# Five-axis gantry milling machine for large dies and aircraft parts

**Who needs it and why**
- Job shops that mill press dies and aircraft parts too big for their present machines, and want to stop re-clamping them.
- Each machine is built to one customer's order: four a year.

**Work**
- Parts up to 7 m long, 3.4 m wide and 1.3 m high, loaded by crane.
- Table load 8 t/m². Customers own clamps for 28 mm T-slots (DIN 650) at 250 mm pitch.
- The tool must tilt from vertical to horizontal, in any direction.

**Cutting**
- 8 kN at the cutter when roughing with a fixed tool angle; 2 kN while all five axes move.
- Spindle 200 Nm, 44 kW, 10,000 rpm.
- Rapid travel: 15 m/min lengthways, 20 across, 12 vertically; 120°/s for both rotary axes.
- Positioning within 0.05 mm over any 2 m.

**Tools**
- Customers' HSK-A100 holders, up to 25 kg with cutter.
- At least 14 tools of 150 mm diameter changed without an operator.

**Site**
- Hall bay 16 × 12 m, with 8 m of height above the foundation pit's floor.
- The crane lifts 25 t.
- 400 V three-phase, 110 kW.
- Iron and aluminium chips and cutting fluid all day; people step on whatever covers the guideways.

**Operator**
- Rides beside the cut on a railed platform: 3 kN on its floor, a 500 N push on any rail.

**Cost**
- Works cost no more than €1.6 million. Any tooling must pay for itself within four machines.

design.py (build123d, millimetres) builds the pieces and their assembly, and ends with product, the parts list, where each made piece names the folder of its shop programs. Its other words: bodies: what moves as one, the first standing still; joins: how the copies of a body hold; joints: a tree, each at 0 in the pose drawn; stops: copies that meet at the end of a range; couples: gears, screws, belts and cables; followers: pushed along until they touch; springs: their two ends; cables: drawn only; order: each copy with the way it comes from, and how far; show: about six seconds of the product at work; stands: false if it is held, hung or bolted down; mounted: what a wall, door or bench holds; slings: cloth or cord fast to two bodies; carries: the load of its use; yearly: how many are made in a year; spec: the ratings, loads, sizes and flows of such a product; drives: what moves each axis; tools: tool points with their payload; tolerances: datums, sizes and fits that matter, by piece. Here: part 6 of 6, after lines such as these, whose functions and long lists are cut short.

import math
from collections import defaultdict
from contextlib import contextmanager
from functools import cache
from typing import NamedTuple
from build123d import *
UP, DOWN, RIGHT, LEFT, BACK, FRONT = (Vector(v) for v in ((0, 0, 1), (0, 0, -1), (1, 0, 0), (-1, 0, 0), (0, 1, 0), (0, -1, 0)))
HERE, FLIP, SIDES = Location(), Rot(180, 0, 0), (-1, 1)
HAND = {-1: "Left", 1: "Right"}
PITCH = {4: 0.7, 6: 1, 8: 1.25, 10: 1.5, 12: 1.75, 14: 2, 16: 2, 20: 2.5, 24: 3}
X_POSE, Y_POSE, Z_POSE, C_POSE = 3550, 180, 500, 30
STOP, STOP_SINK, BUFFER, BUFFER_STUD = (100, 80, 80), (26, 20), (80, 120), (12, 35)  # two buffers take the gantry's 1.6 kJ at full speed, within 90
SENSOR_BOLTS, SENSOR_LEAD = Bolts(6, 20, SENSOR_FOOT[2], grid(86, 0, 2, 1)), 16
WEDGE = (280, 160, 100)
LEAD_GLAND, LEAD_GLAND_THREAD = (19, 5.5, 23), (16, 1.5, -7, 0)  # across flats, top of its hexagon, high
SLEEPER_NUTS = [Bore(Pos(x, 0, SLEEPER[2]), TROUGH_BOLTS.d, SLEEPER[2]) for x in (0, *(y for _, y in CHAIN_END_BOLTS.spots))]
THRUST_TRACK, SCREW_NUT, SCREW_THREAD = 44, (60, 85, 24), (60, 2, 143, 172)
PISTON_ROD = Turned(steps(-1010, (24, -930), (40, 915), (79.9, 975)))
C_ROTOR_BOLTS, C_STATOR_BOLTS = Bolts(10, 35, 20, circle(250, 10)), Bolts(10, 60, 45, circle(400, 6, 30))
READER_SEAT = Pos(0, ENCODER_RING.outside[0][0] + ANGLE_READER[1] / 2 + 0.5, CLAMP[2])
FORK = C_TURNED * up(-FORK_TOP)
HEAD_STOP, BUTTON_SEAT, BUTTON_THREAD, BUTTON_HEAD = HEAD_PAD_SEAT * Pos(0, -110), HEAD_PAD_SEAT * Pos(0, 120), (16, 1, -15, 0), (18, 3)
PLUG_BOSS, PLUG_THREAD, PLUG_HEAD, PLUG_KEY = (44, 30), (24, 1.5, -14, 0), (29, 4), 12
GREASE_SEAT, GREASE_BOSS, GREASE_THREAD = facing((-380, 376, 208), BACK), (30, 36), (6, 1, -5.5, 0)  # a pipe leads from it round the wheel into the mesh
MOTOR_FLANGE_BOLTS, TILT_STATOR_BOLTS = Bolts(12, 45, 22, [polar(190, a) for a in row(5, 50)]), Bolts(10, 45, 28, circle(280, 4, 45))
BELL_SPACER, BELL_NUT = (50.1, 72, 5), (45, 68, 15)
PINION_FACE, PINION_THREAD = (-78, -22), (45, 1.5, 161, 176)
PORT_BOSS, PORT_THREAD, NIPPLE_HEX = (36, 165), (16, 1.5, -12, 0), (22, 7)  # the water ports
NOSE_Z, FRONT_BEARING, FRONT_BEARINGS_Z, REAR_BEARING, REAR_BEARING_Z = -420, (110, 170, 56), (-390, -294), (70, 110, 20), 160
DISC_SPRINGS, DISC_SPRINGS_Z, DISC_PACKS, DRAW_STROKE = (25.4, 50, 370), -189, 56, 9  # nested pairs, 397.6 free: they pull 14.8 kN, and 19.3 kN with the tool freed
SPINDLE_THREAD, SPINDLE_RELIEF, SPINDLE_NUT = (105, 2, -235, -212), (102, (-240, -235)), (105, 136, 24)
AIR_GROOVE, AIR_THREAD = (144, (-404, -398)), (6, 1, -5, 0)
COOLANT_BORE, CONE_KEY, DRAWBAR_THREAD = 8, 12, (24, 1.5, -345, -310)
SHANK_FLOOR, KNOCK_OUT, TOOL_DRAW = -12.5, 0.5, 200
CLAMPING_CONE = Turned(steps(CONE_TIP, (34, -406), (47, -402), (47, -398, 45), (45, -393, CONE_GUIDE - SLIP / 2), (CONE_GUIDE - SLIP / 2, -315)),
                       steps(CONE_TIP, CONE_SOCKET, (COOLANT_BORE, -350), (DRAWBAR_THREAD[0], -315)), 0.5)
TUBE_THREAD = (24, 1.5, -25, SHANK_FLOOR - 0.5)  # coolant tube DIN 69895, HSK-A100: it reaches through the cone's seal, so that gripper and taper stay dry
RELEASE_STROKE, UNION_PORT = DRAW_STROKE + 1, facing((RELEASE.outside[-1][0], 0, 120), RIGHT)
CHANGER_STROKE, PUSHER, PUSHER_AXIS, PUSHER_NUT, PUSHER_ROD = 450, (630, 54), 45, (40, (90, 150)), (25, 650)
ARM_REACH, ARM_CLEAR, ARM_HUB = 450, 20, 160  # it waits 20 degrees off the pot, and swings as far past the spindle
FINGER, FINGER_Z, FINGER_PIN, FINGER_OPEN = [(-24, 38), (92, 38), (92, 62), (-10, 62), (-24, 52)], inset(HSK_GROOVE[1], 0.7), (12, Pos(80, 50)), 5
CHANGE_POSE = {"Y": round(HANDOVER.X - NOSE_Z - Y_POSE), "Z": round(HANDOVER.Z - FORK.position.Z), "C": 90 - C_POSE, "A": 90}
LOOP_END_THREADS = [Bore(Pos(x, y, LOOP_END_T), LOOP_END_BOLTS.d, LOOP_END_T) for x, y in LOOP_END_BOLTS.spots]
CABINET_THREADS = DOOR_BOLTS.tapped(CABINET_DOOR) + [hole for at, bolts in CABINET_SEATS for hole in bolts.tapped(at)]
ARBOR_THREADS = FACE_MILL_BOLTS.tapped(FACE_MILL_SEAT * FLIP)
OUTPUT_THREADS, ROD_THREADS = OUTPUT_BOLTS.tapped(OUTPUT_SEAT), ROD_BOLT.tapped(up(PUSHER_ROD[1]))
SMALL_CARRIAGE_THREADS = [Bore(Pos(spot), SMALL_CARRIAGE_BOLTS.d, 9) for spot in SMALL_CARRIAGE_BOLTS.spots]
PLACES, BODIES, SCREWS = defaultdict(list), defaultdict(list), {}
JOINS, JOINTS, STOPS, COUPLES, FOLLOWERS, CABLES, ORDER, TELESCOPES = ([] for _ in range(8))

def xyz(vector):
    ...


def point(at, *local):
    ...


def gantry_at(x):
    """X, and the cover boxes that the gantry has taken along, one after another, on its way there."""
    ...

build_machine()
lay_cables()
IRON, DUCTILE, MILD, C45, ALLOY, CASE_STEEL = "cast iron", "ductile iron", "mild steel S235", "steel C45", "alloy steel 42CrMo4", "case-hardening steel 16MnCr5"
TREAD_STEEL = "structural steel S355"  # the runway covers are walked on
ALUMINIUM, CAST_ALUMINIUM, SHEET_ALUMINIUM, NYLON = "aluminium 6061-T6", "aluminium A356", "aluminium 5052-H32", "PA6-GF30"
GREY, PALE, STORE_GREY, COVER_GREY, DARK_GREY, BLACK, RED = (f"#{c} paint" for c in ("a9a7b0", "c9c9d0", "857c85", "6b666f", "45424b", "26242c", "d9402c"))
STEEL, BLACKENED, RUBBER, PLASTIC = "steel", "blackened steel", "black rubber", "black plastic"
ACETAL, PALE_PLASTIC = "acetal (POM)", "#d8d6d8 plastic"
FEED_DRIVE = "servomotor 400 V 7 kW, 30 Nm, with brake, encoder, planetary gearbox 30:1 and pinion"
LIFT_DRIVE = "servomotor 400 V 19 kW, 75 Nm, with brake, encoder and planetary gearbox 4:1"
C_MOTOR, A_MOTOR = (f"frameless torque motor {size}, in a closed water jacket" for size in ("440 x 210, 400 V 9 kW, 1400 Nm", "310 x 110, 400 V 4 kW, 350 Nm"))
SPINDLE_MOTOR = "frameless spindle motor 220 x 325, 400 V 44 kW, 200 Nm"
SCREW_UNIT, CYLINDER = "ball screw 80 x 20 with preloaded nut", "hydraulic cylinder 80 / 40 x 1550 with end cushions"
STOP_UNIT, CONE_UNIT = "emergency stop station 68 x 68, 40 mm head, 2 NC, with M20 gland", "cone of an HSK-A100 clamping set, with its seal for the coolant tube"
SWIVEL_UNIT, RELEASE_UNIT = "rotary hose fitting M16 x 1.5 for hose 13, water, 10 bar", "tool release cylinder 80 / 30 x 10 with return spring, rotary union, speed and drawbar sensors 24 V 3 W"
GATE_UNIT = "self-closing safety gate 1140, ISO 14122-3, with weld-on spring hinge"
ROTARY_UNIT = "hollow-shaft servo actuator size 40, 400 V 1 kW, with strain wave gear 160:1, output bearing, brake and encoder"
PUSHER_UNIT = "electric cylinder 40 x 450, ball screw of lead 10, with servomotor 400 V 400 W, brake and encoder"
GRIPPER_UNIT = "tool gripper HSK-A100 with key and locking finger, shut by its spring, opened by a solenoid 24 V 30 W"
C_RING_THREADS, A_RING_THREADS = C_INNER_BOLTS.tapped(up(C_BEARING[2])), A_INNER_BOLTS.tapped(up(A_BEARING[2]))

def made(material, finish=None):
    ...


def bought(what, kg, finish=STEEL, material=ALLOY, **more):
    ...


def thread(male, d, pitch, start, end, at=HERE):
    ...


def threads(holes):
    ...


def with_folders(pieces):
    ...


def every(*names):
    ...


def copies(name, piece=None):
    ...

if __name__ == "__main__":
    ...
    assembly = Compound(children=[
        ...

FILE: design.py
        *copies("Cap screw M12x60"),  # Cap screw M12x60
        *copies("Cap screw M12x80"),  # Cap screw M12x80
        *copies("Cap screw M12x100"),  # Cap screw M12x100
        *copies("Cap screw M14x60"),  # Cap screw M14x60
        *copies("Cap screw M16x35"),  # Cap screw M16x35
        *copies("Cap screw M16x50"),  # Cap screw M16x50
        *copies("Cap screw M16x60"),  # Cap screw M16x60
        *copies("Cap screw M16x90"),  # Cap screw M16x90
        *copies("Cap screw M16x190"),  # Cap screw M16x190
        *copies("Cap screw M16x220"),  # Cap screw M16x220
        *copies("Cap screw M20x50"),  # Cap screw M20x50
        *copies("Cap screw M20x80"),  # Cap screw M20x80
        *copies("Cap screw M20x90"),  # Cap screw M20x90
        *copies("Button screw M6x12"),  # Button screw M6x12
        *copies("Button screw M6x25"),  # Button screw M6x25
        *copies("Button screw M8x16"),  # Button screw M8x16
        *copies("Button screw M8x20"),  # Button screw M8x20
        *copies("Button screw M10x30"),  # Button screw M10x30
    ])

product = {
    "name": "Five-axis gantry milling machine",
    "yearly": 4,
    "pieces": with_folders({
        "Table section": made(IRON, IRON),
        "Levelling wedge": bought("levelling wedge 280 x 160 with M20 anchor, grouted", 26, DARK_GREY, IRON, threads=[thread(False, 20, PITCH[20], WEDGE[2] - 60, WEDGE[2])]),
        "Runway bed": made(IRON, DARK_GREY),
        "Runway rail": bought("roller guide rail size 65, 2475 long, ends matched for butting", 52),
        "Runway rack": bought("hardened and ground rack, pitch 16, a matched run of 9856", 169),
        "Runway scale": bought("self-adhesive absolute scale tape, 9856 long", 4.2),
        "Carriage": bought("roller guide carriage size 65, flanged, with wipers and lubricator", 17),
        "Feed gearmotor": bought(FEED_DRIVE, 78, BLACK),
        "Feed pinion": bought(FEED_DRIVE, 15),
        "Stop block": made(C45, BLACKENED),
        "Buffer": bought("cellular polyurethane buffer 80 x 120, 1.1 kJ, with M12 stud", 0.5, RUBBER, "foam", threads=[thread(True, BUFFER_STUD[0], PITCH[12], -BUFFER_STUD[1], 0)]),
        "Trip dog": made(MILD, BLACKENED),
        "Scale reader": bought("absolute linear encoder head 24 V 2 W", 0.4, "aluminium", ALUMINIUM),
        "Overtravel switch": bought("inductive proximity sensor 24 V 0.5 W, 15 mm range, normally closed", 0.2, PLASTIC, NYLON),
        "Stop station": bought(STOP_UNIT, 0.08, "grey plastic", "ABS"),
        "Stop station lid": bought(STOP_UNIT, 0.04, "#e8c21a plastic", "ABS"),
        "Stop button": bought(STOP_UNIT, 0.03, "#c0281e plastic", NYLON),
        "Cable gland": bought("nylon cable gland M16 x 1.5 for a tapped wall, without locknut", 0.007, "grey plastic", NYLON, threads=[thread(True, *LEAD_GLAND_THREAD)]),
        "Anchor rail": bought("cast-in anchor rail 41 x 20 with three M8 nuts", 1, "zinc steel", MILD, threads=threads(SLEEPER_NUTS)),
        "Chain trough": made(MILD, DARK_GREY),
        "Runway chain": bought("pair of energy chains 80 x 250, R173", 50, PLASTIC, NYLON),
        "Runway chain end": bought("end bracket for energy chain 80 x 250, with its link pins", 0.9, "zinc steel", MILD),
        "Connector box": bought("connector box 400 V 160 A with sockets and hose couplings", 28, GREY),
        "Tow arm": made(MILD, GREY),
        "Cover box 0": made(TREAD_STEEL, COVER_GREY),
        "Cover box 1": made(TREAD_STEEL, COVER_GREY),
        "Cover box 2": made(TREAD_STEEL, COVER_GREY),
        "Cover box 3": made(TREAD_STEEL, COVER_GREY),
        "Cover box 4": made(TREAD_STEEL, COVER_GREY),
        "Cover box 5": made(TREAD_STEEL, COVER_GREY),
        "Cover box 6": made(TREAD_STEEL, COVER_GREY),
        "Cover box 7": made(TREAD_STEEL, COVER_GREY),
        "Cover box 8": made(TREAD_STEEL, COVER_GREY),
        "Cover box 9": made(TREAD_STEEL, COVER_GREY),
        "Cover bulkhead 1": made(MILD, COVER_GREY),
        "Cover bulkhead 2": made(MILD, COVER_GREY),
        "Cover bulkhead 3": made(MILD, COVER_GREY),
        "Cover bulkhead 4": made(MILD, COVER_GREY),
        "Cover bulkhead 5": made(MILD, COVER_GREY),
        "Cover bulkhead 6": made(MILD, COVER_GREY),
        "Cover bulkhead 7": made(MILD, COVER_GREY),
        "Cover bulkhead 8": made(MILD, COVER_GREY),
        "Cover bulkhead 9": made(MILD, COVER_GREY),
        "Cover flange": made(MILD, COVER_GREY),
        "Runway end plate": made(MILD, COVER_GREY),
        "Glide shoe": made("brass C260", "brass"),
        "Cover catch": made(MILD, COVER_GREY),
        "Cover wiper": made("rubber NBR", RUBBER),
        "Side wiper": made("rubber NBR", RUBBER),
        "Left foot": made(IRON, GREY),
        "Right foot": made(IRON, GREY),
        "Foot door": made(MILD, GREY) | {"folder": "service_lid"},
        "Left column": made(IRON, GREY),
        "Right column": made(IRON, GREY),
        "Manhole cover": made(MILD, GREY),
        "Work lamp": bought("LED work lamp 24 V 24 W", 7, DARK_GREY, ALUMINIUM),
        "Accumulator": bought("nitrogen accumulator 50 l, 210 bar, with saddles and safety block", 150, "#23207a paint"),
        "Beam": made(IRON, GREY),
        "Beam lid": made(MILD, GREY),
        "Beam rail": bought("roller guide rail size 65, 6960 long", 160),
        "Beam rack": bought("hardened and ground rack, pitch 16, a matched run of 6560", 116),
        "Beam scale": bought("self-adhesive absolute scale tape, 6560 long", 2.8),
        "Lower track": made(MILD, BLACK),
        "Upper track": made("galvanised steel DX51D", "zinc steel"),
        "Track stay": made(MILD, BLACK),
        "Beam end cover": made(MILD, BLACK),
        "Fascia": made(MILD, GREY),
        "Middle fascia": made(MILD, GREY),
        "Left bellows": bought("pleated way cover 1800 high with hangers and gliders, left", 30, "#141218 fabric", "fabric"),
        "Right bellows": bought("pleated way cover 1800 high with hangers and gliders, right", 30, "#141218 fabric", "fabric"),
        "Beam chain": bought("pair of energy chains 160 x 350, R418", 140, PLASTIC, NYLON),
        "Beam chain end": bought("end bracket for energy chain 160 x 350, with its link pins", 1.7, "zinc steel", MILD),
        "Cradle bar": made(MILD, GREY),
        "Cradle post": made(MILD, DARK_GREY),
        "Cradle nose": made(MILD, GREY),
        "Cradle axle": made(MILD, STEEL),
        "Cradle wheel": made(ACETAL, PALE_PLASTIC),
        "Wheel flange": made(ACETAL, PALE_PLASTIC),
        "Axle cap": made(MILD, BLACKENED),
        "Cradle cheek": made(MILD, GREY),
        "Axle bracket": made(MILD, PALE),
        "Guard rail": made(MILD, PALE),
        "Guard corner": made(MILD, PALE),
        "Guard leg": made(MILD, PALE),
        "Guard post": made(MILD, PALE),
        "Guard foot": made(MILD, PALE),
        "Terminal cabinet": bought("steel enclosure 450 x 600 x 920", 48, PALE, threads=threads(CABINET_THREADS)),
        "Cabinet door": made(MILD, PALE),
        "Terminal rail": bought("nine groups of terminal blocks 800 V 125 A, with earth terminals and cable clamps, on a top hat rail", 2, "grey plastic", NYLON),
        "Encoder hub": bought("active encoder hub 24 V 15 W, five point-to-point ports and an uplink", 0.8, "aluminium", ALUMINIUM),
        "Sensor board": made("FR4"),
        "Saddle": made(IRON, GREY),
        "Service lid": made(MILD, DARK_GREY),
        "Post foot": made(MILD, GREY),
        "Mast": made(MILD, GREY),
        "Mast arm": made(MILD, GREY),
        "Post": made(MILD, GREY),
        "Chain box floor": made(MILD, GREY),
        "Chain box side": made(MILD, GREY),
        "Chain box hood": made(MILD, GREY),
        "Loop guide": made(MILD, GREY),
        "Ram chain": bought("steel energy chain 96 x 280, R210", 42, "zinc steel"),
        "Ram chain end": bought("end bracket for steel energy chain 96 x 280, with its link pins", 2.1, "zinc steel", MILD, threads=threads(LOOP_END_THREADS)),
        "Cable shield": made(MILD, PALE),
        "Cylinder stool": made(DUCTILE, RED),
        "Balance cylinder": bought(CYLINDER, 42, BLACK),
        "Balance rod": bought(CYLINDER, 21, "chrome", threads=[thread(True, 24, PITCH[24], PISTON_ROD.outside[0][1], PISTON_ROD.outside[1][1])]),
        "Screw bridge": made(MILD, GREY),
        "Screw housing": made(C45, BLACKENED),
        "Thrust bearing outer ring": bought("screw support bearing 60 x 145 x 45, double row", 3.2),
        "Thrust bearing inner ring": bought("screw support bearing 60 x 145 x 45, double row", 1.1),
        "Ball screw": bought(SCREW_UNIT, 76, threads=[thread(True, *SCREW_THREAD)]),
        "Ball nut": bought(SCREW_UNIT, 15),
        "Screw lock nut": bought("precision lock nut M60 x 2", 0.5, threads=[thread(False, *SCREW_THREAD[:2], 0, SCREW_NUT[2])]),
        "Coupling": bought("metal bellows coupling 500 Nm with clamp hubs, bores 45", 3),
        "Lift gearmotor": bought(LIFT_DRIVE, 95, BLACK),
        "Lift motor shaft": bought(LIFT_DRIVE, 1.7),
        "Ram": made(DUCTILE, RED),
        "Ram rail": bought("roller guide rail size 65, 3400 long", 78),
        "Ram scale": bought("self-adhesive absolute scale tape, 3400 long", 1.5),
        "Nut bracket": made(MILD, RED),
        "Name plate": made(SHEET_ALUMINIUM, "#e6e8ec paint"),
        "Round lid": made(MILD, BLACK),
        "Neck": made(DUCTILE, "polished steel"),
        "Neck lid": made(DUCTILE, BLACKENED),
        "C sleeve": made(C45, STEEL),
        "C bearing outer ring": bought("crossed roller bearing 350 x 540 x 45", 19),
        "C bearing inner ring": bought("crossed roller bearing 350 x 540 x 45", 17, threads=threads(C_RING_THREADS)),
        "C upper bearing outer ring": bought("sealed ball bearing 200 x 250 x 24", 1.4),
        "C upper bearing inner ring": bought("sealed ball bearing 200 x 250 x 24", 1.3),
        "C stator": bought(C_MOTOR, 72, threads=threads(C_STATOR_BOLTS.tapped(FLIP))),
        "C rotor": bought(C_MOTOR, 52, BLACKENED),
        "C seal": bought("shaft seal 520 x 560 x 20", 0.9, RUBBER, "rubber NBR"),
        "Axis clamp": bought("spring-applied tandem ring clamp 200, 6000 Nm, released by oil", 56, threads=threads(SENSOR_BOLTS.tapped(READER_SEAT))),
        "Encoder ring": bought("graduated drum 130 x 200", 4.2),
        "Angle reader": bought("absolute angle encoder head 24 V 2 W", 0.2, "aluminium", ALUMINIUM),
        "Fork": made(DUCTILE, BLACK),
        "Fork cover": made(CAST_ALUMINIUM, BLACK),
        "Screw plug": bought("screw plug DIN908 M24x1.5, steel, hexagon socket 12", 0.06, "zinc steel", MILD, threads=[thread(True, *PLUG_THREAD)]),
        "Grease nipple": bought("grease nipple M6, DIN 71412 A, straight", 0.003, "zinc steel", MILD, threads=[thread(True, *GREASE_THREAD)]),
        "Release button": bought("sealed piezo push button M16 x 1, 24 V 0.2 A, with its lead", 0.015, "aluminium", ALUMINIUM, threads=[thread(True, *BUTTON_THREAD)]),
        "A bearing outer ring": bought("crossed roller bearing 210 x 380 x 40", 12),
        "A bearing inner ring": bought("crossed roller bearing 210 x 380 x 40", 9, threads=threads(A_RING_THREADS)),
        "A seal": bought("shaft seal 210 x 250 x 15", 0.3, RUBBER, "rubber NBR"),
        "Drive trunnion": made(C45, STEEL),
        "Clamp trunnion": made(C45, STEEL),
        "Fitting ring": made(C45, STEEL),
        "Tilt wheel": made(ALLOY, STEEL),
        "Tilt wheel half": made(ALLOY, STEEL),
        "Wheel spring": bought("die spring ISO 10243, 25 x 38, extra heavy, 346 N/mm", 0.07, "#e8c21a paint", "spring steel"),
        "Tilt pinion shaft": made(ALLOY, STEEL),
        "Tilt motor flange": made(C45, BLACKENED),
        "Tilt bearing outer ring": bought("angular contact ball bearing 60 x 110 x 22", 0.45),
        "Tilt bearing inner ring": bought("angular contact ball bearing 60 x 110 x 22", 0.35),
        "Bell spacer": made(C45, STEEL),
        "Tilt spacer": made(C45, STEEL),
        "Key": bought("parallel key DIN 6885 A 14 x 9 x 45", 0.04),
        "Rotor bell": made(ALLOY, STEEL),
        "Tilt rotor": bought(A_MOTOR, 9.5, BLACKENED),
        "Bell lock nut": bought("precision lock nut M45 x 1.5", 0.22, threads=[thread(False, *PINION_THREAD[:2], 0, BELL_NUT[2])]),
        "Tilt stator": bought(A_MOTOR, 24, threads=threads(TILT_STATOR_BOLTS.tapped(FLIP))),
        "Spindle carrier": made(DUCTILE, BLACK),
        "Water swivel": bought(SWIVEL_UNIT, 0.08, "brass", "brass", threads=[thread(True, *PORT_THREAD)]),
        "Hose nipple": bought(SWIVEL_UNIT, 0.03, "brass", "brass"),
        "Spindle hood": made(CAST_ALUMINIUM, BLACK),
        "Hood lid": made(SHEET_ALUMINIUM, COVER_GREY),
        "Nose cowl": made(CAST_ALUMINIUM, BLACK),
        "Rating plate": made("brass C260", "brass"),
        "Spindle shaft": made(CASE_STEEL, STEEL),
        "Flinger": made(ALLOY, STEEL),
        "Front bearing outer ring": bought("sealed hybrid spindle bearing set 110 x 170 x 56, tandem", 2.1),
        "Front bearing inner ring": bought("sealed hybrid spindle bearing set 110 x 170 x 56, tandem", 1.8),
        "Rear bearing outer ring": bought("hybrid cylindrical roller bearing N 1014, 70 x 110 x 20, greased", 0.25),
        "Rear bearing inner ring": bought("hybrid cylindrical roller bearing N 1014, 70 x 110 x 20, greased", 0.35),
        "Inner spacer": made(C45, STEEL),
        "Outer spacer": made(C45, STEEL),
        "Spindle lock nut": bought("precision lock nut M105 x 2", 1, threads=[thread(False, *SPINDLE_THREAD[:2], 0, SPINDLE_NUT[2])]),
        "Spindle nose": made(C45, BLACKENED),
        "Nose cap": made(C45, STEEL),
        "Air elbow": bought("push-in elbow M6, 6 mm tube, swivelling, 10 bar", 0.008, "nickel", "brass", threads=[thread(True, *AIR_THREAD)]),
        "Spindle jacket": made(C45, STEEL),
        "Spindle shield": made(C45, BLACKENED),
        "Spindle stator": bought(SPINDLE_MOTOR, 46, "copper"),
        "Spindle rotor": bought(SPINDLE_MOTOR, 14, BLACKENED),
        "O-ring": {"bought": "ORING 270x5"},
        "Tone wheel": bought("magnetic pole ring 70 x 88", 0.24),
        "Drawbar": bought("hollow drawbar M24 x 1.5, 652 long, with ground spring guide and collar", 2.3, threads=[thread(True, *DRAWBAR_THREAD)]),
        "Clamping cone": bought(CONE_UNIT, 0.65, threads=[thread(False, *DRAWBAR_THREAD[:2], *(z for _, z in CLAMPING_CONE.inside[-2:]))]),
        "Cone seal": bought(CONE_UNIT, 0.001, RUBBER, "rubber FKM"),
        "Gripper segment": bought("gripper segment of an HSK-A100 clamping set", 0.05),
        "Disc springs": bought("stack of 112 disc springs DIN 2093 A 50 x 25.4 x 3, nested in pairs, 397.6 free", 3.85, BLACKENED),
        "Release unit": bought(RELEASE_UNIT, 13),
        "Release piston": bought(RELEASE_UNIT, 1.2),
        "Tool holder": bought("face mill arbor HSK-A100, 60", 8, BLACKENED, threads=[*threads(ARBOR_THREADS), thread(False, *TUBE_THREAD[:3], SHANK_FLOOR)]),
        "Coolant tube": bought("coolant tube HSK-A100, DIN 69895, M24 x 1.5", 0.055, threads=[thread(True, *TUBE_THREAD)]),
        "Face mill": bought("face mill 200 with 12 inserts, 45 degrees", 9, BLACKENED),
        "Store floor": made(MILD, STORE_GREY),
        "Store back": made(MILD, STORE_GREY),
        "Store skin": made(MILD, STORE_GREY),
        "Store wall": made(MILD, STORE_GREY),
        "Roof ledge": made(MILD, STORE_GREY),
        "Store roof": made(MILD, STORE_GREY),
        "Wheel stand": made(MILD, STORE_GREY),
        "Stand rib": made(MILD, STORE_GREY),
        "Rotary actuator": bought(ROTARY_UNIT, 9, BLACK, ALUMINIUM),
        "Actuator output": bought(ROTARY_UNIT, 3, threads=threads(OUTPUT_THREADS)),
        "Tool wheel": made(SHEET_ALUMINIUM, "aluminium"),
        "Tool pot": bought("magazine pot HSK-A100 with snap collet and key", 0.4, PLASTIC, NYLON),
        "Electric cylinder": bought(PUSHER_UNIT, 5.5, "aluminium", ALUMINIUM),
        "Cylinder rod": bought(PUSHER_UNIT, 1.6, "chrome", threads=threads(ROD_THREADS)),
        "Rod lug": made(MILD, STORE_GREY),
        "Shuttle rail": bought("ball guide rail size 25, 720 long", 2.3),
        "Shuttle carriage": bought("ball guide carriage size 25, with wipers", 0.51, threads=threads(SMALL_CARRIAGE_THREADS)),
        "Shuttle": made(MILD, STORE_GREY),
        "Changer arm": made(MILD, BLACKENED),
        "Gripper claw": bought(GRIPPER_UNIT, 4),
        "Gripper finger": bought(GRIPPER_UNIT, 0.12, BLACKENED),
        "Store door": made(MILD, STORE_GREY),
        "Door guide": made(ACETAL, PLASTIC),
        "Guide bar": made(MILD, STORE_GREY),
        "Cylinder pad": made(MILD, STORE_GREY),
        "Platform floor": made(MILD, GREY),
        "Corbel": made(MILD, GREY),
        "Corbel pad": made(MILD, GREY),
        "Hoop": made(MILD, GREY),
        "Apron": made(MILD, GREY),
        "Knee rail": made(MILD, GREY),
        "Brace": made(MILD, GREY),
        "Side panel": made(MILD, GREY),
        "Gate post": made(MILD, GREY),
        "Gate hinge": bought(GATE_UNIT, 2.5, GREY, MILD),
        "Gate": bought(GATE_UNIT, 6, PALE, MILD),
        "Dowel": {"bought": "ISO2338 25x80"},
        "Small dowel": {"bought": "ISO2338 12x50"},
        "Lock nut M24": {"bought": "ISO7040 M24"},
    }) | {name: {"bought": f"{standard} M{d}x{length}"} for name, (standard, d, length) in SCREWS.items()},
    "bodies": dict(BODIES),
    "joins": JOINS,
    "joints": JOINTS,
    "stops": STOPS,
    "couples": COUPLES,

    "followers": FOLLOWERS,
    "springs": [{"copy": "Disc springs-1", "from": ["spindle", xyz(point(FORK, 0, 0, DISC_SPRINGS_Z))], "to": ["drawbar", xyz(point(FORK, 0, 0, DISC_SPRINGS_Z + DISC_SPRINGS[2]))]}],
    "slings": [[f"{hand} bellows-1", "gantry", "saddle"] for hand in HAND.values()],
    "drives": [
        {"joint": "X", "by": ["Feed gearmotor-1", "Feed pinion-1"], "rated": 50000, "peak": 100000, "speed": 250, "brake": True},  # four drives, two a side
        {"joint": "Y", "by": ["Feed gearmotor-5", "Feed pinion-5"], "rated": 25000, "peak": 50000, "speed": 333, "brake": True},  # two drives
        {"joint": "Z", "by": ["Lift gearmotor-1", "Lift motor shaft-1"], "rated": 82000, "peak": 125000, "speed": 200, "brake": True},  # it lifts the ram's 62 kN even without the balance
        {"joint": "C", "by": ["C stator-1", "C rotor-1"], "rated": 1400, "peak": 2400, "speed": 120, "brake": True},  # the ring clamp is its brake
        {"joint": "A", "by": ["Tilt stator-1", "Tilt rotor-1"], "rated": 1350, "peak": 2400, "speed": 120, "brake": True},  # the ring clamp is its brake
        {"joint": "spindle", "by": ["Spindle stator-1", "Spindle rotor-1"], "rated": 200, "peak": 260, "speed": 60000, "brake": False},
        {"joint": "tool release", "by": ["Release unit-1", "Release piston-1"], "rated": 30000, "peak": 30000, "speed": 30, "brake": False},
        {"joint": "tool wheel", "by": ["Rotary actuator-2", "Actuator output-2"], "rated": 430, "peak": 820, "speed": 130, "brake": True},
        {"joint": "changer arm", "by": ["Rotary actuator-1", "Actuator output-1"], "rated": 430, "peak": 820, "speed": 130, "brake": True},
        {"joint": "shuttle", "by": ["Electric cylinder-1", "Cylinder rod-1"], "rated": 700, "peak": 2100, "speed": 500, "brake": True},
        {"joint": "store door", "by": ["Electric cylinder-2", "Cylinder rod-2"], "rated": 700, "peak": 2100, "speed": 500, "brake": True},
        {"joint": "gripper finger", "by": ["Gripper claw-1", "Gripper finger-1"], "rated": 4, "peak": 4, "speed": 50, "brake": False},
    ],
    "tools": [{"on": "Spindle shaft-1", "at": xyz(point(FORK, 0, 0, NOSE_Z)), "payload_kg": 25}],
    # The control cabinet, with its isolator, fuses and drives, stands on the floor and is left out. Every line starts at the connector box:
    # - 400 V, 160 A, through one drive a motor. Four trunks lead to the terminal cabinets; hybrid cables (power, earth, brake, thermistor, encoder) lead on.
    #     Left trunk: X1, X2, Y1, 15 A each, 30 A peak, 4 x 4 mm2. First right trunk: X3, X4, Y2, the same, and Z, 37 A, 60 A peak, 4 x 10 mm2.
    #     Second right trunk: C, 22 A, 40 A peak, and A, 10 A, 20 A peak, 4 x 4 mm2; spindle, 75 A, 95 A peak, 4 x 16 mm2 for 90 C.
    #     Second left trunk: tool wheel and changer arm, 3 A, 6 A peak; shuttle and store door, 1 A, 3 A peak; 4 x 1 mm2 each.
    #     Each earth core bonds the link that its motor is bolted to. A trunk is a bundle of such cables, drawn as one to one terminal group
    # - 24 V, 16 A, from the drives' brake outputs: eleven motor brakes, a pair in each hybrid cable.
    # - 24 V, 2 A, from a controller output, by a pair in the second left trunk: the gripper's solenoid.
    # - 24 V, 3 A, to each of the three sensor boards, in a 16-core cable of its own. Every sensor has a fused socket, and its own cores back to the cabinet's inputs:
    #     left board: X switch, lamp, hub, Y and Z switches; right board: X switch, lamp, hub; fork board: tool release button, drawbar sensors.
    # - Stop loop, 24 V, two channels from the safety relay, hard-wired through the same cables: the two NC contacts of five stop buttons lie in series,
    #     two on each foot and one on the head. An open channel, or an overtravel switch on its safe input, drops the relay: the axes brake, and lose their torque.
    # - Feedback: each encoder has a shielded lead to its own port of a hub, which feeds it, and each hub has an uplink to the drives.
    #     Left hub: X, Y, C and A readers, spindle speed sensor; right hub: X and Z readers.
    # - Water, 4 bar, 12 l/min, in one loop of hose 13: spindle jacket, by a swivel on either side, tilt stator, C stator, and back to the chiller.
    # - Oil, 70 bar, from the power pack's valves: C clamp, A clamp, tool release. Cutting fluid, 20 bar, to the rotary union. Air, 1.5 bar, to the nose's labyrinth.
    "cables": CABLES,
    "order": ORDER,
    "show": [
        {"move": gantry_at(-1500) | {"Y": 1200, "Z": -800, "C": -C_POSE, "spindle": 720}, "seconds": 1.2},
        {"move": {"Y": -1500, "spindle": 2160}, "seconds": 1.5, "steady": True},
        {"move": gantry_at(-3000) | CHANGE_POSE | {"Y": -2000, "spindle": 2880, "store door": CHANGER_STROKE, "tool wheel": 90}, "seconds": 1.2},
        {"move": {"shuttle": CHANGER_STROKE, "changer arm": 180, "gripper finger": FINGER_OPEN}, "seconds": 1.4},
        {"move": CHANGE_POSE, "seconds": 0.6},
        {"move": {"changer arm": 180 - ARM_CLEAR}, "seconds": 0.3},
        {"move": {"gripper finger": 0, "tool release": RELEASE_STROKE - KNOCK_OUT}, "seconds": 0.4},
        {"move": {"tool release": RELEASE_STROKE, "tool": KNOCK_OUT, "Y": CHANGE_POSE["Y"] + KNOCK_OUT}, "seconds": 0.1},
        {"move": {"tool": TOOL_DRAW, "Y": CHANGE_POSE["Y"] + TOOL_DRAW}, "seconds": 0.5},
    ],
    "tolerances": {"together": [["Beam", "Left column"], ["Beam", "Right column"], ["Left column", "Left foot"], ["Right column", "Right foot"],
                                ["Ram", "Neck"], ["Neck", "Neck lid"], ["C sleeve", "Fork"]]},
    "carries": [{"on": ["Table section-1"], "newtons": 800000}, {"on": ["Platform floor-1"], "newtons": 3000}],
    "stands": False,
    "mounted": every("Levelling wedge", "Anchor rail", "Connector box"),
    "spec": {"grams": 120_000_000, "volts": 400, "watts": 110_000,
             "loads": [{"on": "Face mill-1", "newtons": 8000, "way": xyz(BACK)}]},  # roughing, with C and A clamped; they contour with the 2 kN of the spindle's full torque, 1200 Nm
}
